Hi, we need our own six-rotor electric delivery drone. Rural clinics and repair crews want parts and supplies sent where the road is slow, and hired aircraft cost us too much. It has to carry 10 kg in a closed box that takes a 450 x 250 x 180 mm crate, and stay up for 15 minutes with that load. It flies set routes by satellite position. Crews charge from small generators with 12S (44.4 V) chargers, so stick to that voltage and keep the loaded hover under 4.5 kW.

It travels in a van, on a floor space of 1.2 x 1.2 m with 750 mm of height. Two people lift it out, so 30 kg at most with its battery and no cargo. One person then gets it ready in five minutes without tools. The landing bays allow 2.6 m across the propeller tips. It works outdoors from -10 to 40 °C and in rain, with the electronics to IP43. Landings won't be gentle: allow for twice its full weight, with one side touching first.

We expect to build 300 a year. Parts and labour should stay under €7,000 including the battery, and all tooling together under €40,000. I'd accept a little extra weight to hit that. How it's made and who makes it are up to you.

The designer's answer:

**What the loads come to**

I budget 24.1 kg ready to load. With sheet parts in aluminium my estimate is nearer 27 kg, so I size everything for 37 kg at take-off. That is 363 N, or 61 N a rotor in hover.

Each rotor should reach 145 N, which gives 6 x 145 / 363 = 2.4 times the weight. I design each pod for 170 N. A landing at twice the weight on one side puts 2 x 363 / 2 = 363 N into each of its two struts.

**Propellers between the power limit and the bay**

Hover power falls as propellers grow. At 740 mm I expect 62 N for 2.3 N m at 2,600 rpm. Six take 6 x 2.3 x 272 = 3.8 kW at the shafts, or about 4.2 kW from the battery. At 600 mm the same thrust needs about 740/600 as much, 5.2 kW, which misses the limit.

The motors stand on a 1,600 mm circle, so neighbours are 800 mm apart and the tips clear by 60 mm. The span is 1,600 + 740 = 2,340 mm.

**Getting 2.34 m into a van**

Removable arms would pack small, but every set-up would remake six power and signal connections. Arms that fold down would put the lift about the hinge's own axis, so the lock alone would hold the rotor up. I fold them sideways on upright pivots, which thrust cannot turn.

The pivot is 430 mm out and 30 mm beside the tube. Folded by 115°, the pods' axes lie 483 mm from the centre; with their 46 mm radius the aircraft is 1,058 mm across. The blades fold back along the arms.

**A fold that does not rattle**

At the fold, 170 N x 0.37 m = 63 N m. A half-round tongue on the outer sleeve lies against the inner sleeve, and a hand-turned M42 x 2 collar with a cone wedges the two together. Over the 38.5 mm from the collar's grip to the pivot, the moment is a couple of about 1,630 N.

Two disc springs push the knuckle up against the fork, the way lift pushes it. I estimate their force at 1,050 N; it also brakes the folded arm. A lever latch would be quicker, but would need adjusting as it wears, while the cone follows the wear. The price is six turns on each of six collars.

The arms are bought 35 x 31 mm carbon tubes. At the root clamp's face the stress is 170 x 666 / 1,619 mm³ = 70 MPa. Spring pins set each tube's angle and depth. At the fold they enter from the side, near the unstressed fibre. The root pin enters from above, inside the clamp, and could treble the stress locally, so the root gets a proof load.

**Direct drive in the pod**

| Per rotor | Needed | Available |
|---|---|---|
| Hover torque | 2.3 N m | 2.5 N m rated |
| Peak torque | 5.3 N m | 5.5 N m |
| Peak current | 58 A | 60 A motor, 80 A controller |

Both torque margins are under a tenth and rest on estimates: a thrust stand must confirm them, or the motor must grow. The motor has an 83 x 18 mm stator and turns 100 rpm a volt. 4,000 rpm takes 40 V before losses, so full thrust needs a well-charged pack. Two 6001 bearings carry a 12 mm shaft; 145 N of thrust is small beside their rating of about 5 kN. The controller sits in the milled aluminium base, and the motor draws cooling air past it through fifteen slots.

A blade pulls 0.06 kg x 0.16 m x 419² = 1,700 N at 4,000 rpm. Across the eye's 125 mm² that averages 14 MPa, with perhaps three times as much beside the hole. That glass-filled nylon can carry this isn't shown: its fatigue and creep, moist and at 40 °C, must be worked out, and blades spun past 4,000 rpm, before release. The 1,800 blades of each hand a year justify two moulds.

**Hub, legs and box as one load path**

Two 2 mm plates, 44 mm apart, hold six identical root clamps. Carbon sheet would weigh about 40% less at the same thickness. The cost aim decides for laser-cut aluminium, and the 30 kg limit has room for it. The same aim gives a vacuum-formed ASA canopy, and extruded sections for clamps and sleeves.

The battery could sit on the hub, but it would cover the hatch and flight controller. I put it on the box's roof, under the hub. The box therefore hangs from the leg struts by two bent channels, which leaves the battery's way out to the tail clear. It lifts 10 mm over the tray's low rear wall.

The struts are 20 x 17 mm carbon, splayed 20°. In the one-sided landing, 363 N x sin 20° x 0.39 m = 49 N m at the hanger, or 130 MPa. Foam sleeves on the skids meet the ground.

The box is riveted from 1 mm aluminium sheet and bent angles, which needs no large tooling. The door is in its tail. The clear opening is 209 mm high and 304 mm wide at the top of a 180 mm crate, and about 525 mm is free lengthwise. Two straps through the floor hold the load.

**Power, signals and rain**

The 12S pack holds 32 Ah. At 95 A, using 80% of it, the flight lasts 0.8 x 32 / 95 = 0.27 h, or 16 minutes. Two plugs in parallel feed a power module under the hub and a distribution board in it. All motors at peak draw 6 x 58 = 348 A; the flight controller allows this for two seconds, then holds the total to 240 A in the model. That must come down to 200 A: the board would carry 240 A, but the power module is rated for 200 A steadily and could overheat in a long climb. The price is some climb: with thrust growing as power to the 2/3, the thrust at that limit is (200 / 95)^(2/3) = 1.6 times the weight, where 240 A would give 1.9. Even this is for short climbs only: it takes about 2.3 x 1.6 = 3.7 N m from each motor, which is rated for 2.5 N m.

Power and signal leads run inside the arms, with loose coils beyond the fold. The flight controller has two 5 V supplies. The satellite receiver and compass stand on a mast 210 mm out, away from the heaviest currents. Boards are potted or lacquered, because the canopy sheds rain but is open below.

**Building and servicing it**

Motors, pods and arms are built on the bench. The arms are pinned in their clamps, and the upper plate closes the hub. Board and arm plugs go in through the hatch; legs, box and canopy follow, then blades and battery. To change a pod, the canopy and the hatch lid come off and the pod's leads are unplugged at the hub. Four cap screws then free it, and its plugs pass through the tubes.

**Check against the brief**

- Payload and crate: the 450 x 250 x 180 mm crate fits the sizes above; the 10 kg needs a load test.
- 15 minutes: 16 by estimate, to be tested, above all at -10 °C.
- Hover under 4.5 kW: 4.2 kW by estimate, to be tested.
- 12S, 44.4 V: met.
- Van space: met, 1,058 mm across of 1,200 and 666 mm high of 750.
- Span: met, 2,340 mm of 2,600.
- 30 kg: about 27 kg by estimate, to be weighed.
- No tools: met, as collars, blades, plugs and straps work by hand. Five minutes: to be timed, with 36 collar turns in it.
- Set routes: compass error under full current to be tested.
- IP43 and -10 to 40 °C: to be tested.
- Landing at twice the weight: not settled. The struts' 130 MPa must be set against the tube's strength, and the brackets, tees and hub plates calculated; drop test needed.
- 300 a year: the processes suit it.
- €7,000 and €40,000: not costed; both need pricing before release. Aluminium sheet, the formed canopy, the extrusions and the riveted box serve both.

Known weak spots: folded arms are held only by friction, so transport needs loose straps. Protection against a short in one arm is missed, as the model has no arm fuses: each controller limits its own current, but a short in the leads before it is left to the battery's protection board. Before release, and before any flight, each arm needs its own fuse at the distribution board, which carries the 58 A peak, yet opens before the leads overheat or the battery shuts off all six rotors. Its rating and breaking capacity have still to be worked out, from the pack's short-circuit current and its protection board's trip times. The 60 A arm plugs have little left at the 58 A peak. The power module has nothing left at the lasting limit of 200 A. The motors are then about half over their rated torque and could overheat in a long climb. Before any flight, a bench test must show how long their windings bear it, and climbs at that limit must be kept shorter. The arm plugs and the module must prove cool enough in 40 °C air, or give way to larger ones.

design.py (build123d, millimetres) builds the pieces and their assembly, and ends with product, the parts list, where each made piece names the folder of its shop programs. Its other words: bodies: what moves as one, the first standing still; joins: how the copies of a body hold; joints: a tree, each at 0 in the pose drawn; stops: copies that meet at the end of a range; cables: drawn only; order: each copy with the way it comes from, and how far; show: about six seconds of the product at work; carries: the load of its use; yearly: how many are made in a year; spec: the ratings, loads, sizes and flows of such a product; drives: what moves each axis; tools: tool points with their payload; balances: it walks, flies, swims or balances; tolerances: datums, sizes and fits that matter, by piece. Part 1 of 4:

FILE: design.py
"""Folding cargo hexacopter: 1,600 mm motor circle, 740 mm propellers, 12S battery, 10 kg in an underslung box."""

import functools
import math

from build123d import *


# ---------------------------------------------------------------- airframe
ARMS = 6
ARM_Z = 536  # the arms' axes over the floor
MOTOR_R = 800
FOLD_R = 430  # station of the fold's pivot
TUBE_D, TUBE_BORE = 35, 31
TUBE_SEAT = 35.1
TUBE_START = 76
PROPELLER_D = 740
PROPELLER_ANGLES = (-36, 72, 125, 167, 12, 21)
CLEAR = {3: 3.4, 4: 4.5, 5: 5.5}  # clearance holes
PIN_D, PIN_L, PIN_WALL, PIN_SINK = 3, 6, 0.6, 0.1  # a spring pin through the wall clocks each tube in its seat and sets its depth

# ---------------------------------------------------------------- hub
PLATE_T = 2
PLATE_GAP = 44
PLATE_SIDE_Y = 100  # where the plates' sides end
PLATE_CORNER = 5
ROOT_SIDE, ROOT_SLANT = 134, 162  # the plates' edge at the side arms and at the other four
CLAMP_T, CLAMP_W, CLAMP_PITCH = 10, 55, 46
CLAMP_L = CLAMP_T + CLAMP_PITCH
CLAMP_RING, CLAMP_POST, CLAMP_WEB, CLAMP_WAIST, CLAMP_BLEND = 40, 9, 24, 41, 6.5
CLAMP_BOLT_Y = 22.5
CLAMP_SLIT = 1.5
CLAMP_PIN = (ROOT_SLANT - ROOT_SIDE) / 2  # off the clamp's middle: outboard on the side arms, inboard on the other four
ROOT_PIN_R = ROOT_SIDE - CLAMP_L / 2 + CLAMP_PIN
SPACER_D, SPACER_BORE = 8, 5
SPACER_CORNER, SPACER_END_Y = (119, 91), 122
WINDOW_D, WINDOW_AT = 32, (72, 49)
UPPER_NOTCH_W, UPPER_NOTCH_Y = 76, 135  # lets the canopy's lugs pass
HATCH_D, LID_D, LID_SCREW_R = 120, 142, 66  # the distribution board and the arms' plugs are reached through the hatch
POWER_HOLE_D, SIGNAL_HOLE_D, AERIAL_HOLE_D = 30, 25, 12
SIGNAL_HOLE_X = 43
AERIAL_HOLES = [(22, 100), (-16, -113)]  # at the tail and at the nose
STANDOFF_D, STANDOFF_L = 4.2, 8  # self-clinching M3, as are the nuts under the lid

# ---------------------------------------------------------------- canopy
CANOPY_SIDE, CANOPY_END = (143, 106), (62, 166)  # the two kinds of corner of its eight-sided rim
CANOPY_RIM = -28
CANOPY_WALL = 2
CANOPY_DRAFT = 3
CANOPY_CORNER, CANOPY_EDGE = 18, 6
CANOPY_SHOULDER, CANOPY_DOME = 33, 26
CANOPY_SPAN = (150, 175)  # the dome runs out here
SPINE_H, SPINE_TAIL, SPINE_NOSE = 6, 14, 56  # the central ridge: height and half widths
LOBE_H, LOBE_AT, LOBE_SIZE = 10, (86, 14), (50, 114)
DIMPLE_H, DIMPLE_AT, DIMPLE_SIZE = 11, (78, 10), (26, 68)
ARCH_R = 27
GASKET_D, GASKET_L = 61, 11  # its arch squeezes the foam by 27%; below, the arch is open and drains
LUG_W, LUG_H, LUG_Y, LUG_SCREW = 60, 14, 139, (20, 146)
INSERT_D, INSERT_L = 5, 8

# ---------------------------------------------------------------- fold, along the arm from its pivot's station
FOLD_ANGLE = 115
PIVOT_Y, KNUCKLE_R = -30, 7
FORK_H, KNUCKLE_H = 29.8, 14
PIVOT_D, PIVOT_L, BUSH_D, BUSH_L, BUSH_FLANGE_D, BUSH_FLANGE_T = 6, 35, 8, 6, 12, 1
SHIM_T, NUT_WASHER_T, SLOT_PLAY = 0.5, 2, 0.2
DISC_D, DISC_BORE, DISC_T, DISC_FREE, DISC_FITTED = 18, 9.2, 1, 1.4, 1.15  # two under the fork lift the knuckle with 1,050 N: no play, and 1.6 N m of drag
PLUNGER_PLAY, PLUNGER_COLLAR_D, PLUNGER_COLLAR_T, PLUNGER_SPIGOT_D, PLUNGER_SPIGOT_L = 0.05, 13, 2, 9, 2
SLOT_TOP = KNUCKLE_H / 2 + BUSH_FLANGE_T
SLOT_BOTTOM, PIVOT_FOOT = -SLOT_TOP - SLOT_PLAY, FORK_H / 2 - PIVOT_L
PLUNGER_L = -SLOT_TOP - PIVOT_FOOT - 2 * DISC_FITTED  # from the springs to the lower bush
SLEEVE_D, SOCKET_D, NECK_D = 45, 40, 39
NECK_L, SLIT_W, SLIT_L = 10, 2, 9
INNER_START, FORK_START, KNUCKLE_END, OUTER_END = -84, -22, 16, 54
INNER_SEAT_END, OUTER_SEAT_START = -45, -3
TONGUE_START, SPLIT_GAP = -43, 0.3
KNUCKLE_FLAT_Y = -22.3
THREAD_D, THREAD_PITCH = 42, 2
GROOVE_D, GROOVE_START, GROOVE_W = 39, -48, 3
CONE_D, CONE_START, CONE_END = 42.5, -44, -33
CONE_SETBACK = 1  # of the inner sleeve's cone: the collar meets the tongue first, and draws it down
COLLAR_START, COLLAR_THREAD_END, COLLAR_END = -62, -50, -34
COLLAR_D, GRIP_D, GRIP_START, GRIP_END = 48, 53, -54, -41
FLUTES, FLUTE_R, FLUTE_DEPTH = 18, 4, 1.2
BAND_D, BAND_BORE, BAND_W = 44, 39.05, 7
BAND_EAR_W, BAND_EAR_L, BAND_GAP, BAND_SCREW = 12, 32, 3, 27
BAND_BLEND = 3
LEAD_IN = 0.5
FORK_FLOOR = -KNUCKLE_R * math.tan(math.radians(FOLD_ANGLE / 2))  # the folded knuckle stops on its edge
COLLAR_TRAVEL = COLLAR_START - (INNER_START + NECK_L)
INNER_PIN_X, OUTER_PIN_X = INNER_START + NECK_L - BAND_W / 2, OUTER_END - NECK_L + BAND_W / 2  # the bands cover these pins

# ---------------------------------------------------------------- pod, about the motor's axis
POD_D = 92
BASE_H, BASE_EDGE, BASE_BLEND = 20, 8, 8
DISH_R, DISH_DEPTH, DISH_CORNER = 42, 17, 4.5
BOSS_W, PILOT_D, PILOT_H = 12, 67, 2
MOTOR_SCREW_R, MOTOR_SCREW_SEAT, COUNTERBORE_D = 38.5, -13, 7.5
MOUTH_X, SHOULDER_X = -98, -48
SADDLE_W = 41
EAR_W, EAR_L, EAR_H = 57, 24, 8
CAP_SCREW_X, CAP_SCREW_Y = (-92, -80), 24.4
CAP_GAP, CAP_EAR_H = 0.4, 4.6
TUNNEL_D, TUNNEL_Z, POD_PIN_X = 12, -8, -80
INLET_W, INLET_PITCH, INLETS, INLET_R, INLET_LAND, INLET_BANKS = 5, 7.5, 5, 39, 1.5, (0, 180, 270)  # 800 mm2 of slots underneath feed the motor's fan, and drain the pod
BUNG_D, BUNG_T, BUNG_HOLE_D = 32, 5, 9.6
# motor: 83 x 18 stator, 36 slots, 40 poles
FLANGE_H, RECESS_D, RECESS_Z = 8, 61, 4
STATOR_D, STATOR_BORE, STATOR_Z, STACK = 83, 58, 13, 18
SLOTS, YOKE, TOOTH_W, SHOE_W, SHOE_T = 36, 2.5, 2.8, 5.6, 1.2
COIL_W, END_TURN = 5.2, 3
AIR_GAP, MAGNET_T, POLES = 0.4, 2.3, 40
POST_TOP, POST_BORE = 33, 24.5
VENTS, VENT_D, VENT_R = 8, 11, 21.5
PHASE_HOLE_D, PHASE_LEAD_D, PHASE_R, PHASE_X = 4.5, 3, 37, (-7, 0, 7)
BEARING_BORE, BEARING_D, BEARING_W, BEARING_RING, BEARING_PRESS = 12, 28, 8, 17.1, 0.02  # 6001
RACE_W, RACE_DEPTH = 2, 1
PRELOAD_OD, PRELOAD_ID, PRELOAD_T, PRELOAD_HIGH = 27.6, 23, 0.3, 1.4  # lifts the upper outer ring, which slides, with 40 N
PRELOAD_Z = POST_TOP - BEARING_W - PRELOAD_HIGH
RACE_SPACER_D, RACE_SPACER_BORE, RACE_SPACER_L = 15, 12.1, POST_TOP - RECESS_Z - 2 * BEARING_W
SHAFT_END = RECESS_Z + 0.5  # short of the lower ring's face: the screw clamps both inner rings and their spacer, and not the balls
RING_Z, RING_TOP, RING_EDGE, RING_LINE, RING_GROOVE = 10.5, 36, 0.4, 25, (1, 0.4)  # the cooling air leaves under this ring
BELL_RIM, BELL_TOP, BELL_FLAT_D, BELL_EDGE = 42.5, 46, 48, 1
BELL_CEILING, BELL_SPIGOT_Z, BELL_INSIDE_D = 38.5, 31.5, 84
VANES, VANE_T, VANE_DEPTH, VANE_R = 8, 3, 2.5, (21, 39)
SHAFT_SEAT_D, SHAFT_PRESS, SHAFT_HEAD_D, SHAFT_HEAD_H = 14, 0.04, 18, 3
SHAFT_THREAD, SHAFT_DRILL = 13, 17
BOND = 0.06  # play of a bonded seat
RING_BORE = STATOR_D + 2 * (AIR_GAP + MAGNET_T)
ESC_L, ESC_W, ESC_BOARD_Z = 52, 40, 4
MT60_AT, MT60_R, MT60_BODY, MT60_NOSE, MT60_PLUG_L = (-8, 27.5, 3.7), 3.6, 11, 7, 14  # the phase plug, from the controller's board

# ---------------------------------------------------------------- propeller
BLADE_PIVOT = 25
HUB_D, HUB_T, HUB_BLEND = 40, 9, 5
HUB_SCREW = (6, 12.5)
HUB_POST_L, HUB_POST_W, HUB_POST_H = 19, 16, 10
HUB_RECESS_D, HUB_RECESS_H = 18.1, 3.5
EYE_R, ROOT_T, ROOT_L = 15, 4.4, 14  # a blade pulls 1,700 N at 4,000 rpm, and its neck then bears 29 MPa
EYE_BOSS_D, EYE_BOSS_H, EYE_BOSS_DRAFT = 18, 9, 3
BLADE_BUSH_D, BLADE_HOLE_D, BLADE_BUSH_BORE, EYE_DRAFT = 9.8, 10, 5.1, 0.5
WASHER_D, WASHER_BORE, WASHER_T, STOP_RING_BORE = 18, 10.1, 0.5, 13
WAVE_WASHER_OD, WAVE_WASHER_ID, WAVE_WASHER_T, WAVE_WASHER_HIGH = 12.6, 10, 0.2, 0.8
STRAP_T, STRAP_EYE_R = 2, 10
BLADE_SWING = 93
BLADE_PITCH = 370  # advance in one turn: a rotor gives 62 N for 2.3 N m at 2,600 rpm, and 145 N for 5.3 N m at 4,000 rpm
BLADE_LAND, BLADE_CAMBER, BLADE_BULGE = 0.8, 0.06, 0.12  # an edge bulges by this share of its height
BLADE_ROWS = [  # radius, leading edge, trailing edge, thickness, height of the edges, share of the full pitch angle; warm and moist, it is free of flutter to 4,800 rpm
    (BLADE_PIVOT + ROOT_L, EYE_R, -EYE_R, ROOT_T, ROOT_T, 0), (48, 15, -16, ROOT_T, 4.2, 0.04), (62, 15.5, -20, ROOT_T, 3.8, 0.26), (85, 16, -28, ROOT_T, 3, 0.6),
    (115, 17, -33, ROOT_T, 1.8, 0.8), (160, 18, -33, ROOT_T, 1, 0.92), (210, 17, -29, 4.3, BLADE_LAND, 1), (260, 15, -24, 3.7, BLADE_LAND, 1),
    (310, 12, -19, 2.9, BLADE_LAND, 1), (350, 8, -14, 2.1, BLADE_LAND, 1), (PROPELLER_D / 2, 5, -10, 1.6, BLADE_LAND, 1)]
AEROFOIL = [(0, 0), (0.04, 0.52), (0.12, 0.87), (0.27, 1), (0.5, 0.8), (0.75, 0.4), (1, 0)]  # share of the chord, of the thickness
ROOT_Z = WAVE_WASHER_HIGH + SHIM_T  # the wave washer presses the root up against the strap, as the thrust does
BUSH_H = ROOT_Z + EYE_BOSS_H + WASHER_T

# ---------------------------------------------------------------- landing gear
SPLAY = 20
SKID_X, STRUT_Y = 303, 60
STRUT_D, STRUT_BORE, STRUT_SEAT = 20, 17, 20.1
SKID_D, SKID_BORE, SKID_L = 16, 13, 448
FOAM_D, FOAM_L, FOAM_END, FOAM_NOSE = 28, 150, 6, 9
BRACKET_OUT, BRACKET_IN, BRACKET_W, BRACKET_CORNER = 14, 22, 40, 3
BRACKET_WEDGE, BRACKET_L, BRACKET_SHOULDER = 15, 38, 6
BRACKET_SCREW_X, BRACKET_SCREW_Y, BRACKET_THREAD = (-6, 12), 15.5, 10
BRACKET_EAR_W, BRACKET_BLEND, BRACKET_SLIT, BRACKET_PINCH = 14, 4.5, 1.5, (17, -30)
PINCH_D, PINCH_L, PINCH_REACH, PINCH_W, PINCH_SLIT = 26, 24, 25, 12, 1.5
PINCH_HOLE, PINCH_PITCH = 19.5, 13
BRACKET_PIN = -26
HANGER_Z, BRACE_Z = 382, 96
HANGER_IN, HANGER_BOLT, EAVE_BOLT_X = 116, (128, 35), 147
BRACE_H, BRACE_RIM = 28, 4
TEE_WALL, TEE_L, TEE_H, TEE_GAP, TEE_DRAFT = 3, 42, 42, 0.4, 1.5
TEE_SCREW, TEE_BOSS_D, TEE_PIN_DRAFT = (16, 14), 9.6, 0.6
TEE_BOSSES = [(1, 6, 4.2), (-1, 12, 3.4)]  # side, height, hole: the screw's seat, and the pilot for the other half's screw
STRUT_FOOT = 11  # the strut ends so far over the skid's axis
SKID_Z = FOAM_D / 2
LEG_TOP = ARM_Z - PLATE_GAP / 2 - PLATE_T
LEG_L = (LEG_TOP - SKID_Z) / math.cos(math.radians(SPLAY))

# ---------------------------------------------------------------- cargo box
SHEET_T = 1
BOX_TOP, BOX_BOTTOM, BOX_TOP_W, BOX_L, BOX_LEAN = 357, 102, 320, 554, 18
SIDE_H = 265.5
ANGLE_LEG, BEND_R, RIVET_ROW, RIVET_HOLE = 22, 1.5, 9, 3.3
CORNER_L, CORNER_MID, HEAD_L, SILL_L, RIB_L, BEARER_L = 208, 129, 266, 416, 440, 272
BLIND_RIVET_D, BLIND_RIVET_HEAD, BLIND_RIVET_RIM, BLIND_RIVET_CROWN, BLIND_RIVET_BULB, BLIND_RIVET_MANDREL = 3.2, 6.7, 0.45, 1.3, 4.6, 2
RIB_Y, BEARER_ROW = 92, 12
VENT_W = 4
SIDE_VENT_GROUPS, SIDE_VENT_MID, SIDE_VENTS = (-182, 0, 182), 126, [(8, 104), (24, 76), (40, 40)]  # place, length
FRONT_VENT_Z, FRONT_VENTS = 232, [(10, 108), (59, 108), (80, 108), (105, 68), (128, 36)]
HINGE_L, HINGE_W, HINGE_T, HINGE_KNUCKLE, HINGE_PIN, HINGE_HOLE = 50, 30, 1.1, 4.6, 2.4, (8.8, 17)
HINGE_AT, DOOR_GAP, DOOR_SWING = 70, 0.8, 178
DOOR_RIB_L, DOOR_RIB_Z = 350, 162
LASHING_X, LASHING_Y = 150, 60  # two straps tie the load to the floor
LATCH_INSET, LATCH_Z, LATCH_X = 40, 308, -120
KNOB_D, KNOB_H, WING_TIP, WING_TAIL, WING_T, WING_H = 18, 7, 26, 10, 6, 32
BARREL_D, BARREL_FLATS, BARREL_L, BEZEL_D, BEZEL_H, BARREL_NUT, BARREL_NUT_H, CUTOUT_PLAY = 16, 14, 8, 21, 3, 19, 3, 0.2
SPINDLE_D, SPINDLE_THREAD, SQUARE, CAM_T, CAM_W, CAM_REACH, CAM_CRANK, CAM_RAMP = 9, 9, 6, 2, 11, 26, (11.5, 15), 1.5
FRAME_W = SHEET_T + RIVET_ROW + HINGE_HOLE[0] - DOOR_GAP / 2

# ---------------------------------------------------------------- battery and electrics
BATTERY_W, BATTERY_L, BATTERY_H = 176, 228, 110
TRAY_W, TRAY_L, TRAY_H, TRAY_REAR_H = 182, 234, 40, 18
TRAY_BOLT_X, TRAY_HOLE_D, TRAY_HOLE_X, TRAY_HOLE_Z = 55, 9, (-66, 0, 66), 14
PAD_W, PAD_L, PAD_T, PAD_CORNER, PAD_Y = 160, 44, 8, 5, 86
BELT_W, BELT_T, BELT_Y, BELT_Z, BUCKLE = 25, 1.5, 45, 8.5, (6, 32, 40)
HANDLE_W, HANDLE_OUT, HANDLE_T, HANDLE_H, HANDLE_Z = 116, 36, 8, 16, 60
LEAD_D, LEAD_AT, LEAD_OUT, LEAD_BEND, CHARGE_PLUG_L = 12, (103, 54), 87, 25, 34
PLUG_W, PLUG_T, PLUG_L, PLUG_PINS, PLUG_AT = 26, 13, 16, 12, -76
SHROUD_L, SHROUD_WALL, PLUG_PIN_D, PLUG_PIN_L = 12, 1.5, 7, 8  # the pins lie 4 deep in the shroud, out of a finger's reach
MODULE, MODULE_R, MODULE_ANGLE, MODULE_SCREW_Y, MODULE_THREAD, MODULE_LEAD_Z = (60, 40, 22), 64, 135, 12, 6, 17
BOARD_AF, BOARD_T, BOARD_SCREW_R, BOARD_PAD_R = 99, 2, 49, 42
XT60_W, XT60_H, XT60_PINS, XT60_BODY, XT60_NOSE, XT60_PLUG_L = 15.5, 8.2, 7.2, 7.65, 7.7, 16
XT60_WALL, PLUG_GRIP = 0.9, 0.04  # the plugs hold by friction
MAIN_PAD, MAIN_HOLE_D, BOARD_OUTLET = (6, 5.5), 5.3, (-27, -16)
CONTROLLER, RADIO, LIGHT = (48, 72, 18), (46, 30, 12), (34, 18, 8)
RADIO_Y, LIGHT_Y, DAMPER, DAMPER_T, DAMPER_CORNER = -88, 137, 16, 5, 2
AERIAL_D, AERIAL_L, AERIAL_S, AERIAL_OUT, AERIAL_TILT = 8, 100, 340, 26, 40  # one outboard of each leg, nearly square to the other
HOLDER_H, HOLDER_WALL, HOLDER_PLAY = 14, 2.5, 0.2
MAST_R, MAST_D, MAST_TOP = 210, 5, 113
FOOT_D, FOOT_W, FOOT_TOP, FOOT_EAR, FOOT_EAR_W, FOOT_GAP = 43, 14, 40, 27, 11, 2
SEAT_D, SEAT_T, SEAT_BOSS = 36, 3, 10
ANTENNA_D, ANTENNA_H = 62, 14

MIN = (Align.CENTER, Align.CENTER, Align.MIN)
MAX = (Align.CENTER, Align.CENTER, Align.MAX)
SIDES = (1, -1)


def sin(degrees):
    return math.sin(math.radians(degrees))


def cos(degrees):
    return math.cos(math.radians(degrees))


def tan(degrees):
    return math.tan(math.radians(degrees))


def four(x, y):
    return [(i * x, j * y) for i in SIDES for j in SIDES]


def point(place, x=0, y=0, z=0):
    return (place * Pos(x, y, z)).position


def way(place, x, y, z):
    return point(place, x, y, z) - point(place)


def turned(outline, axis=Axis.Z):
    """A solid of revolution from (radius, height) points about Z, or from (station, radius) points about X."""
    with BuildPart() as part:
        with BuildSketch(Plane.XZ):
            with BuildLine():
                Polyline(*outline, close=True)
            make_face()
        revolve(axis=axis)
    return part.part


def ring(outside, inside, height):
    with BuildPart() as part:
        with BuildSketch():
            Circle(outside / 2)
            Circle(inside / 2, mode=Mode.SUBTRACT)
        extrude(amount=height)
    return part.part


# ================================================================ where things stand
HUB = Pos(0, 0, ARM_Z)
LOWER_PLATE = HUB * Pos(0, 0, -PLATE_GAP / 2 - PLATE_T)
UPPER_PLATE = HUB * Pos(0, 0, PLATE_GAP / 2)
HUB_TOP = UPPER_PLATE * Pos(0, 0, PLATE_T)
LID_TOP = HUB_TOP * Pos(0, 0, PLATE_T)
BOARD = LOWER_PLATE * Pos(0, 0, STANDOFF_L)
FLIP = Rot(180, 0, 0)
ALONG = Rot(0, 90, 0)  # lays a piece's Z along the arm
BOTH = (Rot(0, 0, 0), Rot(0, 0, 180))
SPOKES = [Rot(0, 0, 360 / ARMS * k) for k in range(ARMS)]
ROOTS = [ROOT_SLANT if k % 3 else ROOT_SIDE for k in range(ARMS)]
ARM = [HUB * spoke for spoke in SPOKES]
FOLD = [arm * Pos(FOLD_R, 0, 0) for arm in ARM]
POD = [arm * Pos(MOTOR_R, 0, 0) for arm in ARM]
ROTOR = [Pos(point(pod)) * Rot(0, 0, angle) for pod, angle in zip(POD, PROPELLER_ANGLES)]
EYES = [rotor * half * Pos(BLADE_PIVOT, 0, BELL_TOP + HUB_T) for rotor in ROTOR for half in BOTH]
CLAMPS = [spoke * Pos(root - CLAMP_L / 2, 0, 0) * BOTH[root == ROOT_SLANT] for spoke, root in zip(SPOKES, ROOTS)]
SPACERS = four(*SPACER_CORNER) + [(0, side * SPACER_END_Y) for side in SIDES]
HUB_BOLTS = [tuple(point(clamp, x, y))[:2] for clamp in CLAMPS for x, y in four(CLAMP_PITCH / 2, CLAMP_BOLT_Y)] + SPACERS
BOARD_SCREWS = [tuple(point(spoke * Rot(0, 0, 30), BOARD_SCREW_R))[:2] for spoke in SPOKES]
LID_SCREWS = four(LID_SCREW_R * cos(60), LID_SCREW_R * sin(60))
MOTOR_SCREWS = four(MOTOR_SCREW_R * cos(45), MOTOR_SCREW_R * sin(45))
CAP_SCREWS = [(x, side * CAP_SCREW_Y) for x in CAP_SCREW_X for side in SIDES]
MOTOR_VENTS = [(VENT_R * cos(360 / VENTS * (k + 0.5)), VENT_R * sin(360 / VENTS * (k + 0.5))) for k in range(VENTS)]
PHASE_HOLES = [(x, -math.sqrt(PHASE_R**2 - x**2)) for x in PHASE_X]
MT60_PINS = [(MT60_R * cos(angle), MT60_R * sin(angle)) for angle in (150, 270, 30)]
BANDS = [fold * Pos(x, 0, 0) * Rot(90, 0, 0) * ALONG for fold in FOLD for x in (INNER_START + NECK_L - BAND_W, OUTER_END - NECK_L)]
MAST = ARM[1] * Pos(MAST_R, 0, 0)
POWER_MODULE = LOWER_PLATE * Rot(0, 0, MODULE_ANGLE) * Pos(MODULE_R, 0, 0) * FLIP
MODULE_SCREWS = [tuple(point(POWER_MODULE, 0, side * MODULE_SCREW_Y))[:2] for side in SIDES]
# pins: each place lies on the seat's skin, with Z pointing out
FROM_Y = Rot(-90, 0, 0)
ROOT_PIN, POD_PIN = Pos(ROOT_PIN_R, 0, CLAMP_RING / 2), Pos(POD_PIN_X, 0, -BASE_H) * FLIP
INNER_PIN, OUTER_PIN = Pos(INNER_PIN_X, NECK_D / 2, 0) * FROM_Y, Pos(OUTER_PIN_X, -NECK_D / 2, 0) * FROM_Y * FLIP
PINCH_PIN = Pos(0, PINCH_D / 2, 0) * FROM_Y
LEG_PIN = Pos(0, 0, BRACKET_PIN) * PINCH_PIN

GEAR = [half * Pos(-SKID_X, 0, SKID_Z) * Rot(0, SPLAY, 0) for half in BOTH]  # on the skid's axis: Z up the struts, X inboard
STRUTS = [gear * Pos(0, side * STRUT_Y, 0) for gear in GEAR for side in SIDES]
BRACKETS = [strut * Pos(0, 0, LEG_L) for strut in STRUTS]
BRACKET_SCREWS = [Rot(0, -SPLAY, 0) * Pos(x, side * BRACKET_SCREW_Y, 0) for x in BRACKET_SCREW_X for side in SIDES]
HANGER_S, BRACE_S = ((z - SKID_Z) / cos(SPLAY) for z in (HANGER_Z, BRACE_Z))
HANGER_CLAMPS = [strut * Pos(0, 0, HANGER_S) for strut in STRUTS]
BRACE_CLAMPS = [gear * Pos(0, side * STRUT_Y, BRACE_S) * Rot(0, 0, -90 * side) for gear in GEAR for side in SIDES]
PINCH_HOLES = [Pos(PINCH_HOLE, 0, side * PINCH_PITCH / 2) for side in SIDES]
POWER_PLUGS = [BRACKETS[0] * Pos(side * PLUG_T / 2, (STRUT_D + PLUG_W) / 2, PLUG_AT) for side in SIDES]
HOLDERS = [strut * Pos(0, 0, AERIAL_S) for strut in STRUTS[1:3]]
AERIAL_SEAT = Pos(-AERIAL_OUT, 0, 0) * Rot(AERIAL_TILT, 0, 0)


def half_width(z, inset=0.0):
    """The box's half width at that height, so far inside its skin."""
    return BOX_TOP_W / 2 + (BOX_TOP - SHEET_T - z) * tan(BOX_LEAN) - inset / cos(BOX_LEAN)


def frame(origin, x_dir, z_dir):
    return Location(Plane(origin, x_dir=x_dir, z_dir=z_dir))


CEILING_Z, DECK_Z = BOX_TOP - SHEET_T, BOX_BOTTOM + SHEET_T
OUTWARD, DOWN_SLOPE = Vector(cos(BOX_LEAN), 0, sin(BOX_LEAN)), Vector(sin(BOX_LEAN), 0, -cos(BOX_LEAN))
EAVE = Vector(half_width(CEILING_Z, SHEET_T), 0, CEILING_Z)
ROOF, FLOOR = Pos(0, 0, CEILING_Z), Pos(0, 0, BOX_BOTTOM)
SIDE = frame(Vector(BOX_TOP_W / 2, 0, CEILING_Z) - OUTWARD * SHEET_T, (0, 1, 0), OUTWARD)
FRONT = frame((0, -BOX_L / 2, BOX_BOTTOM), (1, 0, 0), (0, -1, 0))
REAR = BOTH[1] * FRONT
ROOF_ANGLES = [half * frame(EAVE, (-1, 0, 0), (0, 0, -1)) for half in BOTH]
FLOOR_ANGLES = [half * frame((half_width(DECK_Z, SHEET_T), 0, DECK_Z), (-1, 0, 0), (0, 0, 1)) for half in BOTH]
CORNER_ANGLES = [half * frame(EAVE + DOWN_SLOPE * CORNER_MID + (0, end * BOX_L / 2, 0), (0, -end, 0), -OUTWARD) for half in BOTH for end in SIDES]
HEAD_ANGLES = [half * frame((0, BOX_L / 2, CEILING_Z), (0, -1, 0), (0, 0, -1)) for half in BOTH]
SILL_ANGLES = [half * frame((0, BOX_L / 2, DECK_Z), (0, -1, 0), (0, 0, 1)) for half in BOTH]
FLOOR_RIBS = [half * frame((0, RIB_Y + RIVET_ROW, BOX_BOTTOM), (0, -1, 0), (0, 0, -1)) for half in BOTH]
DOOR_RIB = frame((0, BOX_L / 2, DOOR_RIB_Z), (0, 0, 1), (0, -1, 0))
BEARERS = [half * frame((0, HANGER_BOLT[1] + BEARER_ROW, CEILING_Z), (0, -1, 0), (0, 0, -1)) for half in BOTH]
ROOF_BOLTS = four(*HANGER_BOLT) + four(EAVE_BOLT_X, HANGER_BOLT[1]), four(TRAY_BOLT_X, HANGER_BOLT[1])
ANGLES = {  # places, length, angle between the legs, rivets along the first leg and along the second
    "roof": (ROOF_ANGLES, BOX_L - 2, 90 + BOX_LEAN, (-245, -85, 85, 245), (-232, -100, 100, 232)),
    "floor": (FLOOR_ANGLES, BOX_L - 2, 90 - BOX_LEAN, (-250, -125, 0, 125, 250), (-235, -160, -85, 85, 160, 235)),
    "corner": (CORNER_ANGLES, CORNER_L, 90, (-85, 85), [i * HINGE_AT + j * HINGE_HOLE[1] for i in SIDES for j in SIDES]),
    "head": (HEAD_ANGLES, HEAD_L, 90, (-70, 70), (-110, 0, 110)),
    "sill": (SILL_ANGLES, SILL_L, 90, (-185, -62, 62, 185), (-185, -62, 62, 185)),
    "rib": (FLOOR_RIBS, RIB_L, 90, (-205, -70, 70, 205), ()),
    "door": ([DOOR_RIB], DOOR_RIB_L, 90, (-165, -55, 55, 165), ()),
}


def rivet_holes(kind):
    """Each rivet hole of an angle, on its outer faces, with Z pointing out."""
    _, _, opening, first, second = ANGLES[kind]
    return [Pos(RIVET_ROW, y, 0) * FLIP for y in first] + [Rot(0, -opening, 0) * Pos(RIVET_ROW, y, 0) for y in second]


HINGES = [frame(EAVE + DOWN_SLOPE * (CORNER_MID + side * HINGE_AT) - OUTWARD * (RIVET_ROW + HINGE_HOLE[0]) + (0, BOX_L / 2 + SHEET_T, 0), -OUTWARD, (0, 1, 0)) for side in SIDES]
FRAME_LEAF_RIVETS, DOOR_LEAF_RIVETS = ([hinge * Pos(leaf * HINGE_HOLE[0], side * HINGE_HOLE[1], HINGE_T) for hinge in HINGES for side in SIDES] for leaf in (-1, 1))
SEAM_HOLES = [place * hole * Pos(0, 0, SHEET_T) for kind in ANGLES for place in ANGLES[kind][0] for hole in rivet_holes(kind)]
RIVETS = [hole for hole in SEAM_HOLES if all((point(hole) - point(other)).length > 2 for other in FRAME_LEAF_RIVETS)]
DOOR_RIB_RIVETS = [DOOR_RIB * hole * Pos(0, 0, SHEET_T) for hole in rivet_holes("door")]
LATCHES = [frame((-half_width(LATCH_Z, LATCH_INSET), BOX_L / 2 + SHEET_T, LATCH_Z), (-OUTWARD.X, 0, OUTWARD.Z), (0, 1, 0)), frame((LATCH_X, BOX_L / 2 + SHEET_T, BOX_BOTTOM + LATCH_INSET), (0, 0, -1), (0, 1, 0))]
TRAY = Pos(0, 0, BOX_TOP)
BATTERY = TRAY * Pos(0, 0, SHEET_T + PAD_T)


def holes_in(panel, places):
    """Where those of the places that stand square on a panel lie in it."""
    local = [panel.inverse() * place for place in places]
    return [(point(p).X, point(p).Y) for p in local if abs(way(p, 0, 0, 1).Z) > 0.999 and abs(point(p).Z) < 3 * SHEET_T]


# ================================================================ hub
def plate_outline():
    corners = [(ROOT_SIDE, PLATE_SIDE_Y), *(tuple(point(SPOKES[1], ROOT_SLANT, side * CLAMP_W / 2))[:2] for side in (-1, 1))]
    half = corners + [(-x, y) for x, y in corners[::-1]]
    with BuildSketch() as outline:
        Polygon(*half, *[(-x, -y) for x, y in half], align=None)
        fillet(outline.vertices(), PLATE_CORNER)
        with Locations(*HUB_BOLTS):
            Circle(CLEAR[4] / 2, mode=Mode.SUBTRACT)
        with Locations(*four(*WINDOW_AT)):
            Circle(WINDOW_D / 2, mode=Mode.SUBTRACT)
        with Locations(*AERIAL_HOLES):
            Circle(AERIAL_HOLE_D / 2, mode=Mode.SUBTRACT)
    return outline.sketch


def make_lower_plate():
    with BuildPart() as plate:
        extrude(plate_outline(), PLATE_T)
        Hole(POWER_HOLE_D / 2, PLATE_T)
        with Locations(*BOARD_SCREWS):
            Hole(STANDOFF_D / 2, PLATE_T)
        with Locations(*MODULE_SCREWS):
            Hole(CLEAR[3] / 2, PLATE_T)
        with Locations(*four(*LUG_SCREW), *[tuple(point(bracket * screw))[:2] for bracket in BRACKETS for screw in BRACKET_SCREWS]):
            Hole(CLEAR[4] / 2, PLATE_T)
    return plate.part


def make_upper_plate():
    with BuildPart() as plate:
        extrude(plate_outline(), PLATE_T)
        with BuildSketch():
            with Locations(*[(0, side * (UPPER_NOTCH_Y + UPPER_NOTCH_W / 2)) for side in SIDES]):
                RectangleRounded(UPPER_NOTCH_W, UPPER_NOTCH_W, PLATE_CORNER)
            Circle(HATCH_D / 2)
            with Locations(*LID_SCREWS):
                Circle(STANDOFF_D / 2)
        extrude(amount=PLATE_T, mode=Mode.SUBTRACT)
    return plate.part


def make_hatch_lid():
    """Carries the flight controller."""
    with BuildPart() as lid:
        Cylinder(LID_D / 2, PLATE_T, align=MIN)
        with Locations(*LID_SCREWS):
            Hole(CLEAR[3] / 2, PLATE_T)
        with GridLocations(2 * SIGNAL_HOLE_X, 0, 2, 1):
            Hole(SIGNAL_HOLE_D / 2, PLATE_T)
    return lid.part


def clamp_section(bore):
    """The extruded section: a ring between two posts."""
    with BuildSketch() as section:
        Circle(CLAMP_RING / 2)
        Rectangle(CLAMP_W, CLAMP_WEB)
        with GridLocations(CLAMP_W - CLAMP_POST, 0, 2, 1):
            Rectangle(CLAMP_POST, PLATE_GAP)
        fillet(section.vertices().filter_by(lambda v: abs(abs(v.Y) - CLAMP_WEB / 2) < 0.1), 1)
        Circle(bore / 2, mode=Mode.SUBTRACT)
    return section.sketch


def make_root_clamp():
    """Grips an arm's root, which lies along Z, and hands its moment to both plates; two of the four hub bolts draw its slit shut."""
    with BuildPart() as clamp:
        extrude(clamp_section(TUBE_SEAT), CLAMP_L / 2, both=True)
        chamfer(clamp.edges().filter_by(GeomType.CIRCLE).filter_by(lambda e: abs(e.radius - TUBE_SEAT / 2) < 0.01), LEAD_IN)
        with BuildSketch(Plane.XZ):  # the waist between the bolts
            with GridLocations(CLAMP_WAIST + CLAMP_W, 0, 2, 1):
                RectangleRounded(CLAMP_W, CLAMP_PITCH - CLAMP_T, CLAMP_BLEND)
        extrude(amount=PLATE_GAP, both=True, mode=Mode.SUBTRACT)
        Box(CLAMP_W, CLAMP_SLIT, CLAMP_L, align=(Align.MIN, Align.CENTER, Align.CENTER), mode=Mode.SUBTRACT)
        with Locations(*[Pos(x, 0, z) * Rot(90, 0, 0) for x, z in four(CLAMP_BOLT_Y, CLAMP_PITCH / 2)]):
            Hole(CLEAR[4] / 2, PLATE_GAP)
        with Locations(Pos(0, CLAMP_RING / 2, CLAMP_PIN) * FROM_Y):
            Hole(PIN_D / 2, PIN_L)
    return clamp.part


def make_hub_spacer():
    return ring(SPACER_D, SPACER_BORE, PLATE_GAP)


def make_inner_tube():
    """Along X, from the hub's axis."""
    with BuildPart() as tube:
        add(Pos(TUBE_START, 0, 0) * ALONG * ring(TUBE_D, TUBE_BORE, FOLD_R + INNER_SEAT_END - TUBE_START))
        with Locations(ROOT_PIN, Pos(FOLD_R, 0, 0) * INNER_PIN):
            Hole(PIN_D / 2, PIN_L)
    return tube.part


def make_outer_tube():
    """Along X, from the fold's station; the pod's pin slips into its hole, so that a pod comes off with its four cap screws."""
    with BuildPart() as tube:
        add(Pos(OUTER_SEAT_START, 0, 0) * ALONG * ring(TUBE_D, TUBE_BORE, MOTOR_R + SHOULDER_X - FOLD_R - OUTER_SEAT_START))
        with Locations(OUTER_PIN):
            Hole(PIN_D / 2, PIN_L)
        with Locations(Pos(MOTOR_R - FOLD_R, 0, 0) * POD_PIN):
            Hole((PIN_D + 0.1) / 2, PIN_L)
    return tube.part


# ================================================================ canopy
def ease(share):
    share = min(max(share, 0), 1)
    return share * share * (3 - 2 * share)


def crown(x, y):
    """Height of the canopy's top: a dome, a ridge that widens to the nose, and on each side a lobe with an oval dimple."""
    x = abs(x)
    oval = lambda at, size: math.hypot((x - at[0]) / size[0], (y - at[1]) / size[1])
    dome = CANOPY_DOME * (1 - (x / CANOPY_SPAN[0]) ** 2.4) * (1 - (abs(y) / CANOPY_SPAN[1]) ** 2.4)
    flank = SPINE_TAIL + (SPINE_NOSE - SPINE_TAIL) * ease((95 - y) / 250)
    spine = SPINE_H * ease((flank + 8 - x) / 14) * ease((130 - y) / 70) * ease((y + 185) / 70)
    return CANOPY_SHOULDER + dome + spine + LOBE_H * ease((1.1 - oval(LOBE_AT, LOBE_SIZE)) / 0.55) - DIMPLE_H * ease((1.1 - oval(DIMPLE_AT, DIMPLE_SIZE)) / 0.8)


def under_crown(wall):
    (wide, long), low, sections = CANOPY_SPAN, CANOPY_RIM - 40, []
    for y in range(-long, long + 1, 10):
        slope = lambda x: math.hypot(1, crown(x + 0.5, y) - crown(x - 0.5, y), crown(x, y + 0.5) - crown(x, y - 0.5))
        top = [(x, y, crown(x, y) - wall * slope(x)) for x in range(-wide, wide + 1, 6)]
        sides = Wire.make_polygon([top[-1], (wide, y, low), (-wide, y, low), top[0]], close=False)
        sections.append(Wire([Edge.make_spline(top, parameters=list(range(len(top)))), *sides.edges()]))
    return Solid.make_loft(sections)


def canopy_rim(inset):
    half = [CANOPY_SIDE, CANOPY_END, (-CANOPY_END[0], CANOPY_END[1]), (-CANOPY_SIDE[0], CANOPY_SIDE[1])]
    with BuildSketch() as rim:
        Polygon(*half, *[(-x, -y) for x, y in half], align=None)
        if inset:
            offset(amount=-inset, kind=Kind.INTERSECTION)
    return rim.sketch


@functools.cache
def canopy_body(wall=0, below=0):
    """All that lies inside the canopy's skin, or a wall further in, down to so far below its rim."""
    with BuildPart() as body:
        for rise in (-below, 120):
            with BuildSketch(Plane.XY.offset(CANOPY_RIM + rise)) as level:
                add(canopy_rim(wall + rise * tan(CANOPY_DRAFT)))
                fillet(level.vertices(), CANOPY_CORNER - wall)
        loft(ruled=True)
        add(under_crown(wall), mode=Mode.INTERSECT)
        fillet(body.faces().sort_by(Axis.Z)[-1].edges(), CANOPY_EDGE - wall)
    return body.part


def make_canopy():
    with BuildPart() as canopy:
        add(canopy_body())
        add(canopy_body(CANOPY_WALL, 5), mode=Mode.SUBTRACT)
        for spoke, root in zip(SPOKES, ROOTS):
            with BuildSketch(Plane(spoke * Plane.YZ.offset(root - GASKET_L).location)):
                Circle(ARCH_R)
                Rectangle(2 * ARCH_R, -2 * CANOPY_RIM, align=(Align.CENTER, Align.MAX))
            extrude(amount=3 * GASKET_L, mode=Mode.SUBTRACT)
    return canopy.part


def make_canopy_lug():
    """Bonded inside the canopy's end wall; stands on the lower plate."""
    wall = lambda z: CANOPY_END[1] - CANOPY_WALL - (z - PLATE_GAP / 2 - CANOPY_RIM) * tan(CANOPY_DRAFT)
    with BuildPart() as lug:
        with BuildSketch(Plane.YZ):
            with BuildLine():
                Polyline((LUG_Y, 0), (wall(0), 0), (wall(2 * LUG_H), 2 * LUG_H), (wall(2 * LUG_H) - 3, 2 * LUG_H), (wall(LUG_H) - 10, LUG_H), (LUG_Y, LUG_H), close=True)
            make_face()
        extrude(amount=LUG_W / 2, both=True)
        with Locations(*[(side * LUG_SCREW[0], LUG_SCREW[1]) for side in SIDES]):
            Hole(INSERT_D / 2, INSERT_L + 3)
    return lug.part


def make_arch_gasket():
    return ring(GASKET_D, TUBE_D, GASKET_L)


# ================================================================ fold
def sleeve_section():
    """The extruded keyhole section of both sleeves, in Y and Z."""
    with BuildSketch() as section:
        Circle(SLEEVE_D / 2)
        Rectangle(KNUCKLE_R - PIVOT_Y, FORK_H, align=(Align.MAX, Align.CENTER))
        fillet(section.vertices().filter_by(lambda v: PIVOT_Y < v.X < 0), 1)
        Circle(TUBE_BORE / 2, mode=Mode.SUBTRACT)
    return section.sketch


def inner_sleeve_outside():
    neck_end, lug = INNER_START + NECK_L, 2 * KNUCKLE_R - PIVOT_Y
    return [(INNER_START, NECK_D / 2 - LEAD_IN), (INNER_START + LEAD_IN, NECK_D / 2), (neck_end, NECK_D / 2), (neck_end, THREAD_D / 2 - 1), (neck_end + 1, THREAD_D / 2),
            (GROOVE_START, THREAD_D / 2), (GROOVE_START, GROOVE_D / 2), (GROOVE_START + GROOVE_W, GROOVE_D / 2), (GROOVE_START + GROOVE_W, THREAD_D / 2),
            (CONE_START + CONE_SETBACK, CONE_D / 2), (CONE_END + CONE_SETBACK, SLEEVE_D / 2), (FORK_START, SLEEVE_D / 2), (FORK_START, lug)]


def make_inner_sleeve():
    with BuildPart() as sleeve:
        add(turned([(INNER_START, TUBE_BORE / 2), *inner_sleeve_outside()[:-1], (FORK_START, TUBE_BORE / 2)], Axis.X), rotation=(-90, 0, 0))
        extrude(Plane.YZ.offset(FORK_START) * sleeve_section(), KNUCKLE_R - FORK_START)
        add(turned([(INNER_START, 0), (INNER_START, TUBE_SEAT / 2 + LEAD_IN), (INNER_START + LEAD_IN, TUBE_SEAT / 2), (INNER_SEAT_END, TUBE_SEAT / 2), (INNER_SEAT_END, 0)], Axis.X), mode=Mode.SUBTRACT)
        with BuildSketch():  # room for the other sleeve's tongue and ring, and the fork's round end
            with Locations((TONGUE_START - SPLIT_GAP, 0)):
                Rectangle(SLEEVE_D * 2, SLEEVE_D, align=Align.MIN)
            with Locations((-KNUCKLE_R - SPLIT_GAP, PIVOT_Y + KNUCKLE_R)):
                Rectangle(SLEEVE_D, SLEEVE_D, align=Align.MIN)
            with Locations((0, PIVOT_Y)):
                Rectangle(SLEEVE_D, 4 * KNUCKLE_R, align=(Align.MIN, Align.CENTER))
                Circle(KNUCKLE_R, mode=Mode.SUBTRACT)
        extrude(amount=SLEEVE_D, both=True, mode=Mode.SUBTRACT)
        with Locations((FORK_FLOOR, PIVOT_Y, SLOT_BOTTOM)):
            Box(SLEEVE_D, -2 * PIVOT_Y, SLOT_TOP - SLOT_BOTTOM, align=(Align.MIN, Align.CENTER, Align.MIN), mode=Mode.SUBTRACT)
        with Locations((0, PIVOT_Y, 0)):
            Hole(PIVOT_D / 2, FORK_H)
            Cylinder(BUSH_D / 2, FORK_H, align=MAX, mode=Mode.SUBTRACT)  # the lower cheek guides the plunger
        with Locations(INNER_PIN):
            Hole(PIN_D / 2, PIN_L)
        with BuildSketch():  # the slit that lets the band close the neck
            with Locations((INNER_START, 0)):
                SlotOverall(2 * SLIT_L, SLIT_W)
        extrude(amount=-SLEEVE_D, mode=Mode.SUBTRACT)
    return sleeve.part


def cone_r(x):
    return (CONE_D + (SLEEVE_D - CONE_D) * (x - CONE_START) / (CONE_END - CONE_START)) / 2


def outer_sleeve_outside():
    """The tongue's end and the socket's end, each from its tip to the knuckle."""
    neck, lug = OUTER_END - NECK_L, 2 * KNUCKLE_R - PIVOT_Y
    return ([(TONGUE_START, cone_r(TONGUE_START)), (CONE_END, SLEEVE_D / 2), (-KNUCKLE_R, SLEEVE_D / 2), (-KNUCKLE_R, lug)],
            [(OUTER_END, NECK_D / 2 - LEAD_IN), (OUTER_END - LEAD_IN, NECK_D / 2), (neck, NECK_D / 2), (neck, SOCKET_D / 2), (KNUCKLE_END + 2, SOCKET_D / 2), (KNUCKLE_END, SOCKET_D / 2 + 2), (KNUCKLE_END, lug)])


def make_outer_sleeve():
    with BuildPart() as sleeve:
        extrude(Plane.YZ.offset(TONGUE_START) * sleeve_section(), OUTER_END - TONGUE_START)
        for outside in outer_sleeve_outside():
            add(turned([*outside, (outside[0][0], outside[-1][1])], Axis.X), mode=Mode.SUBTRACT)
        add(turned([(OUTER_END, 0), (OUTER_END, TUBE_SEAT / 2 + LEAD_IN), (OUTER_END - LEAD_IN, TUBE_SEAT / 2), (OUTER_SEAT_START, TUBE_SEAT / 2), (OUTER_SEAT_START, 0)], Axis.X), mode=Mode.SUBTRACT)
        with BuildSketch():  # leaves the tongue, and rounds the knuckle
            with Locations((0, PIVOT_Y)):
                Rectangle(2 * KNUCKLE_R, 2 * KNUCKLE_R, align=Align.MAX)
                Circle(KNUCKLE_R, mode=Mode.SUBTRACT)
            with Locations((-KNUCKLE_R, 0)):
                Rectangle(SLEEVE_D, SLEEVE_D, align=Align.MAX)
        extrude(amount=SLEEVE_D, both=True, mode=Mode.SUBTRACT)
        with Locations(*[(0, KNUCKLE_FLAT_Y, side * KNUCKLE_H) for side in SIDES]):
            Box(SLEEVE_D, SLEEVE_D, KNUCKLE_H, align=(Align.CENTER, Align.MAX, Align.CENTER), mode=Mode.SUBTRACT)
        with Locations((0, PIVOT_Y, 0)):
            Hole(BUSH_D / 2, FORK_H)
        with Locations(OUTER_PIN):
            Hole(PIN_D / 2, PIN_L)
        with BuildSketch():
            with Locations((OUTER_END, 0)):
                SlotOverall(2 * SLIT_L, SLIT_W)
        extrude(amount=SLEEVE_D, mode=Mode.SUBTRACT)
    return sleeve.part


def make_fold_bush():
    """Its flange is the knuckle's thrust face, and its chamfer leads the knuckle into the fork."""
    flange, end = BUSH_FLANGE_D / 2, BUSH_FLANGE_T - BUSH_L
    return turned([(PIVOT_D / 2, end), (BUSH_D / 2 - 0.3, end), (BUSH_D / 2, end + 0.3), (BUSH_D / 2, 0), (flange, 0), (flange, BUSH_FLANGE_T - LEAD_IN), (flange - LEAD_IN, BUSH_FLANGE_T), (PIVOT_D / 2, BUSH_FLANGE_T)])


def plunger_profile():
    """From its upper end: the stem to the collar, and from its lower end: the springs' spigot to the collar."""
    stem, collar, spigot = (BUSH_D - PLUNGER_PLAY) / 2, PLUNGER_COLLAR_D / 2, PLUNGER_SPIGOT_D / 2
    return ([(stem - 0.2, PLUNGER_L), (stem, PLUNGER_L - 0.3), (stem, PLUNGER_COLLAR_T), (collar, PLUNGER_COLLAR_T)], [(spigot, -PLUNGER_SPIGOT_L), (spigot, 0), (collar, 0)])


def make_fold_plunger():
    """Slides in the lower cheek, round the pivot, and hands the springs' force to the knuckle."""
    (upper, lower), bore = plunger_profile(), (PIVOT_D + PLUNGER_PLAY) / 2
    return turned([(bore, PLUNGER_L), *upper, *lower[::-1], (bore, -PLUNGER_SPIGOT_L)])


def collar_outside():
    step = (GRIP_D - COLLAR_D) / 2
    return [(COLLAR_END, COLLAR_D / 2), (GRIP_END + step, COLLAR_D / 2 + 0.5), (GRIP_END, GRIP_D / 2), (GRIP_START, GRIP_D / 2), (GRIP_START - step, COLLAR_D / 2), (COLLAR_START + 1, COLLAR_D / 2), (COLLAR_START, COLLAR_D / 2 - 1)]


def make_lock_collar():
    """Screws along the inner sleeve; its cone wedges the outer sleeve's tongue down."""
    with BuildPart() as collar:
        add(turned([*collar_outside(), (COLLAR_START, THREAD_D / 2), (COLLAR_THREAD_END, THREAD_D / 2), (COLLAR_THREAD_END, CONE_D / 2), (CONE_START, CONE_D / 2), (COLLAR_END, cone_r(COLLAR_END))], Axis.X))
        with BuildSketch(Plane.YZ.offset(COLLAR_START)):
            with PolarLocations(GRIP_D / 2 - FLUTE_DEPTH + FLUTE_R, FLUTES):
                Circle(FLUTE_R)
        extrude(amount=COLLAR_END - COLLAR_START, mode=Mode.SUBTRACT)
    return collar.part


def band_outline():
    with BuildSketch() as outline:
        Circle(BAND_D / 2)
        Rectangle(BAND_EAR_W, BAND_EAR_L, align=(Align.CENTER, Align.MAX))
        fillet(outline.vertices().filter_by(lambda v: -BAND_EAR_L + 1 < v.Y < -1), BAND_BLEND)
        fillet(outline.vertices().group_by(Axis.Y)[0], 1.5)
    return outline.sketch

def make_clamp_band():
    with BuildPart() as band:
        extrude(band_outline(), BAND_W)
        with BuildSketch():
            Circle(BAND_BORE / 2)
            Rectangle(BAND_GAP, BAND_EAR_L, align=(Align.CENTER, Align.MAX))
        extrude(amount=BAND_W, mode=Mode.SUBTRACT)
        for side, d in ((1, CLEAR[3]), (-1, 3)):  # the far ear is tapped M3
            with BuildSketch(Plane.YZ):
                with Locations((-BAND_SCREW, BAND_W / 2)):
                    Circle(d / 2)
            extrude(amount=side * BAND_EAR_W, mode=Mode.SUBTRACT)
    return band.part


# ================================================================ pod
def base_outline(ears=False):
    with BuildSketch() as outline:
        Circle(POD_D / 2)
        Rectangle(-MOUTH_X, SADDLE_W, align=(Align.MAX, Align.CENTER))
        fillet(outline.vertices().filter_by(lambda v: MOUTH_X + 1 < v.X < 0), BASE_BLEND)
        if ears:
            with Locations((MOUTH_X, 0)):
                Rectangle(EAR_L, EAR_W, align=(Align.MIN, Align.CENTER))
            fillet(outline.vertices().filter_by(lambda v: abs(v.X - MOUTH_X - EAR_L) < 0.1 and abs(abs(v.Y) - SADDLE_W / 2) < 0.1), DISH_CORNER)
            fillet(outline.vertices().filter_by(lambda v: v.X < SHOULDER_X and abs(v.Y) > EAR_W / 2 - 0.1), 3)
    return outline.sketch


def dish_outline():
    with BuildSketch() as dish:
        Circle(DISH_R)
        with PolarLocations(PILOT_D / 2 - 2, 4, 45):
            Rectangle(DISH_R, BOSS_W, align=(Align.MIN, Align.CENTER), mode=Mode.SUBTRACT)
        Circle(PILOT_D / 2)
        fillet(dish.vertices().filter_by(lambda v: math.hypot(v.X, v.Y) > DISH_R - 0.1 and min(abs(v.X), abs(v.Y)) > 1), DISH_CORNER)
    return dish.sketch


def inlet_slots():
    """The centres of both ends of each slot, between the speed controller and the dish's wall."""
    slots = []
    for bank in INLET_BANKS:
        start = (ESC_W if bank % 180 else ESC_L) / 2 + INLET_LAND + INLET_W / 2
        for y in [(k - (INLETS - 1) / 2) * INLET_PITCH for k in range(INLETS)]:
            slots += [[tuple(point(Rot(0, 0, bank), x, y))[:2] for x in (start, math.sqrt((INLET_R - INLET_W / 2) ** 2 - y**2))]]
    return slots


def make_pod_base():
    with BuildPart() as base:
        extrude(base_outline(), -BASE_H)
        fillet(base.edges().group_by(Axis.Z)[0].filter_by(lambda e: e.center().X > MOUTH_X + 1), BASE_EDGE)
        extrude(base_outline(ears=True), -EAR_H)
        extrude(dish_outline(), -DISH_DEPTH, mode=Mode.SUBTRACT)
        add(turned([(MOUTH_X, 0), (MOUTH_X, TUBE_D / 2), (SHOULDER_X, TUBE_D / 2), (SHOULDER_X, 0)], Axis.X), mode=Mode.SUBTRACT)
        with BuildSketch(Plane.YZ.offset(SHOULDER_X)):  # the leads' way from the tube into the dish
            with Locations((0, TUNNEL_Z)):
                Circle(TUNNEL_D / 2)
        extrude(amount=-SHOULDER_X / 2, mode=Mode.SUBTRACT)
        with Locations(*[Pos(x, y, -BASE_H) * FLIP for x, y in MOTOR_SCREWS]):
            CounterBoreHole(CLEAR[4] / 2, COUNTERBORE_D / 2, BASE_H + MOTOR_SCREW_SEAT)
        with Locations(*CAP_SCREWS):
            Hole(2, EAR_H)  # M4
        with BuildSketch(Plane.XY.offset(-BASE_H)):
            for start, end in inlet_slots():
                SlotCenterPoint((Vector(start) + Vector(end)) / 2, end, INLET_W)
        extrude(amount=BASE_H - DISH_DEPTH, mode=Mode.SUBTRACT)
        with Locations(POD_PIN):
            Hole(PIN_D / 2, PIN_L)
    return base.part


def cap_section():
    with BuildSketch() as section:
        Circle(SADDLE_W / 2)
        Rectangle(EAR_W, 2 * (CAP_GAP + CAP_EAR_H))
        Circle(TUBE_D / 2, mode=Mode.SUBTRACT)
        with Locations((0, CAP_GAP)):
            Rectangle(EAR_W, EAR_W, align=(Align.CENTER, Align.MIN), mode=Mode.INTERSECT)
    return section.sketch


def make_pod_cap():
    with BuildPart() as cap:
        extrude(Plane.YZ.offset(MOUTH_X) * cap_section(), SHOULDER_X - MOUTH_X)
        with BuildSketch():  # the ears stay only at the mouth
            with Locations(*[(SHOULDER_X, side * (SADDLE_W + EAR_W) / 2) for side in SIDES]):
                RectangleRounded(2 * (SHOULDER_X - MOUTH_X - EAR_L), EAR_W, DISH_CORNER)
            with Locations(*CAP_SCREWS):
                Circle(CLEAR[4] / 2)
        extrude(amount=SADDLE_W, mode=Mode.SUBTRACT)
    return cap.part


def make_lead_bung():
    """Grips the arm's three leads, bedded in silicone, and shuts the tube off from the pod, which is open to the air and drains."""
    with BuildPart() as bung:
        Cylinder(BUNG_D / 2, BUNG_T, align=MIN)
        with Locations((-TUNNEL_Z, 0)):
            Hole(BUNG_HOLE_D / 2, BUNG_T)
    return bung.part


def carrier_profile():
    """From the pilot's face: its outside, the post's outside from the top, and the bores from below and from above."""
    pilot, post, seat, c = (PILOT_D - 0.1) / 2, (STATOR_BORE - BOND) / 2, (BEARING_D - BEARING_PRESS) / 2, LEAD_IN
    return ([(pilot - c, -PILOT_H), (pilot, c - PILOT_H), (pilot, 0), (POD_D / 2 - c, 0), (POD_D / 2, c), (POD_D / 2, FLANGE_H - 1)],
            [(post - c, POST_TOP), (post, POST_TOP - c), (post, STATOR_Z), (post + 1.5, STATOR_Z), (post + 1.5, FLANGE_H), (POD_D / 2 - 1, FLANGE_H), (POD_D / 2, FLANGE_H - 1)],
            [(RECESS_D / 2, -PILOT_H), (RECESS_D / 2, RECESS_Z), (seat + c, RECESS_Z), (seat, RECESS_Z + c), (seat, RECESS_Z + BEARING_W), (POST_BORE / 2, RECESS_Z + BEARING_W)],
            [(BEARING_D / 2 + c, POST_TOP), (BEARING_D / 2, POST_TOP - c), (BEARING_D / 2, PRELOAD_Z), (POST_BORE / 2, PRELOAD_Z)])


def make_stator_carrier():
    below, above, lower_bore, upper_bore = carrier_profile()
    with BuildPart() as carrier:
        add(turned(below + above[-2::-1] + upper_bore + lower_bore[::-1]))
        with Locations(*MOTOR_VENTS):
            Hole(VENT_D / 2, POST_TOP)
        with Locations(*MOTOR_SCREWS):
            Hole(2, FLANGE_H)  # M4
        with Locations(*PHASE_HOLES):
            Hole(PHASE_HOLE_D / 2, FLANGE_H)
    return carrier.part


def make_stator_core():
    with BuildPart() as core:
        with BuildSketch():
            Circle(STATOR_BORE / 2 + YOKE)
            with PolarLocations(STATOR_BORE / 2, SLOTS):
                Rectangle((STATOR_D - STATOR_BORE) / 2 - SHOE_T / 2, TOOTH_W, align=(Align.MIN, Align.CENTER))
            with PolarLocations(STATOR_D / 2 - SHOE_T, SLOTS):
                Rectangle(2 * SHOE_T, SHOE_W, align=(Align.MIN, Align.CENTER))
            Circle(STATOR_D / 2, mode=Mode.INTERSECT)
            Circle(STATOR_BORE / 2, mode=Mode.SUBTRACT)
        extrude(amount=STACK)
    return core.part


def make_stator_winding():
    """A coil on each tooth, and the ring of links under them."""
    inside, outside = STATOR_BORE / 2 + YOKE + 0.3, STATOR_D / 2 - SHOE_T - 0.3
    with BuildPart() as coil:
        with BuildSketch(Plane.YZ):
            with Locations((0, STACK / 2)):
                Rectangle(COIL_W, STACK + 2 * END_TURN)
                Rectangle(TOOTH_W, STACK, mode=Mode.SUBTRACT)
        extrude(amount=outside - inside)
    with BuildPart() as winding:
        with PolarLocations(inside, SLOTS):
            add(coil.part)
        with Locations((0, 0, -END_TURN - 0.5)):
            add(ring(2 * PHASE_R + 3, 2 * PHASE_R - 3, 1.5))
    return winding.part


def make_magnet_ring():
    with BuildPart() as magnets:
        with BuildSketch():
            Circle((RING_BORE - BOND) / 2)
            Circle(STATOR_D / 2 + AIR_GAP, mode=Mode.SUBTRACT)
            with PolarLocations(STATOR_D / 2 + AIR_GAP, POLES):
                Rectangle(MAGNET_T + 1, 1, mode=Mode.SUBTRACT)
        extrude(amount=STACK)
    return magnets.part


def make_flux_ring():
    with BuildPart() as flux:
        add(turned([(RING_BORE / 2, RING_Z), (POD_D / 2, RING_Z), (POD_D / 2, RING_TOP), (RING_BORE / 2 + RING_EDGE, RING_TOP), (RING_BORE / 2, RING_TOP - RING_EDGE)]))
        with Locations((0, 0, RING_LINE)):
            add(ring(POD_D + 2, POD_D - 2 * RING_GROOVE[1], RING_GROOVE[0]), mode=Mode.SUBTRACT)
    return flux.part


def bell_profile():
    """Its outside from the spigot, its top from the middle, and its inside."""
    spigot, c = (RING_BORE - BOND) / 2, LEAD_IN
    return ([(spigot - c, BELL_SPIGOT_Z), (spigot, BELL_SPIGOT_Z + c), (spigot, RING_TOP), (POD_D / 2, RING_TOP), (POD_D / 2, BELL_RIM - BELL_EDGE)],
            [(BELL_FLAT_D / 2, BELL_TOP), (POD_D / 2 - BELL_EDGE, BELL_RIM), (POD_D / 2, BELL_RIM - BELL_EDGE)],
            [(BELL_INSIDE_D / 2, BELL_SPIGOT_Z), (BELL_INSIDE_D / 2, BELL_CEILING), (SHAFT_SEAT_D / 2, BELL_CEILING)])
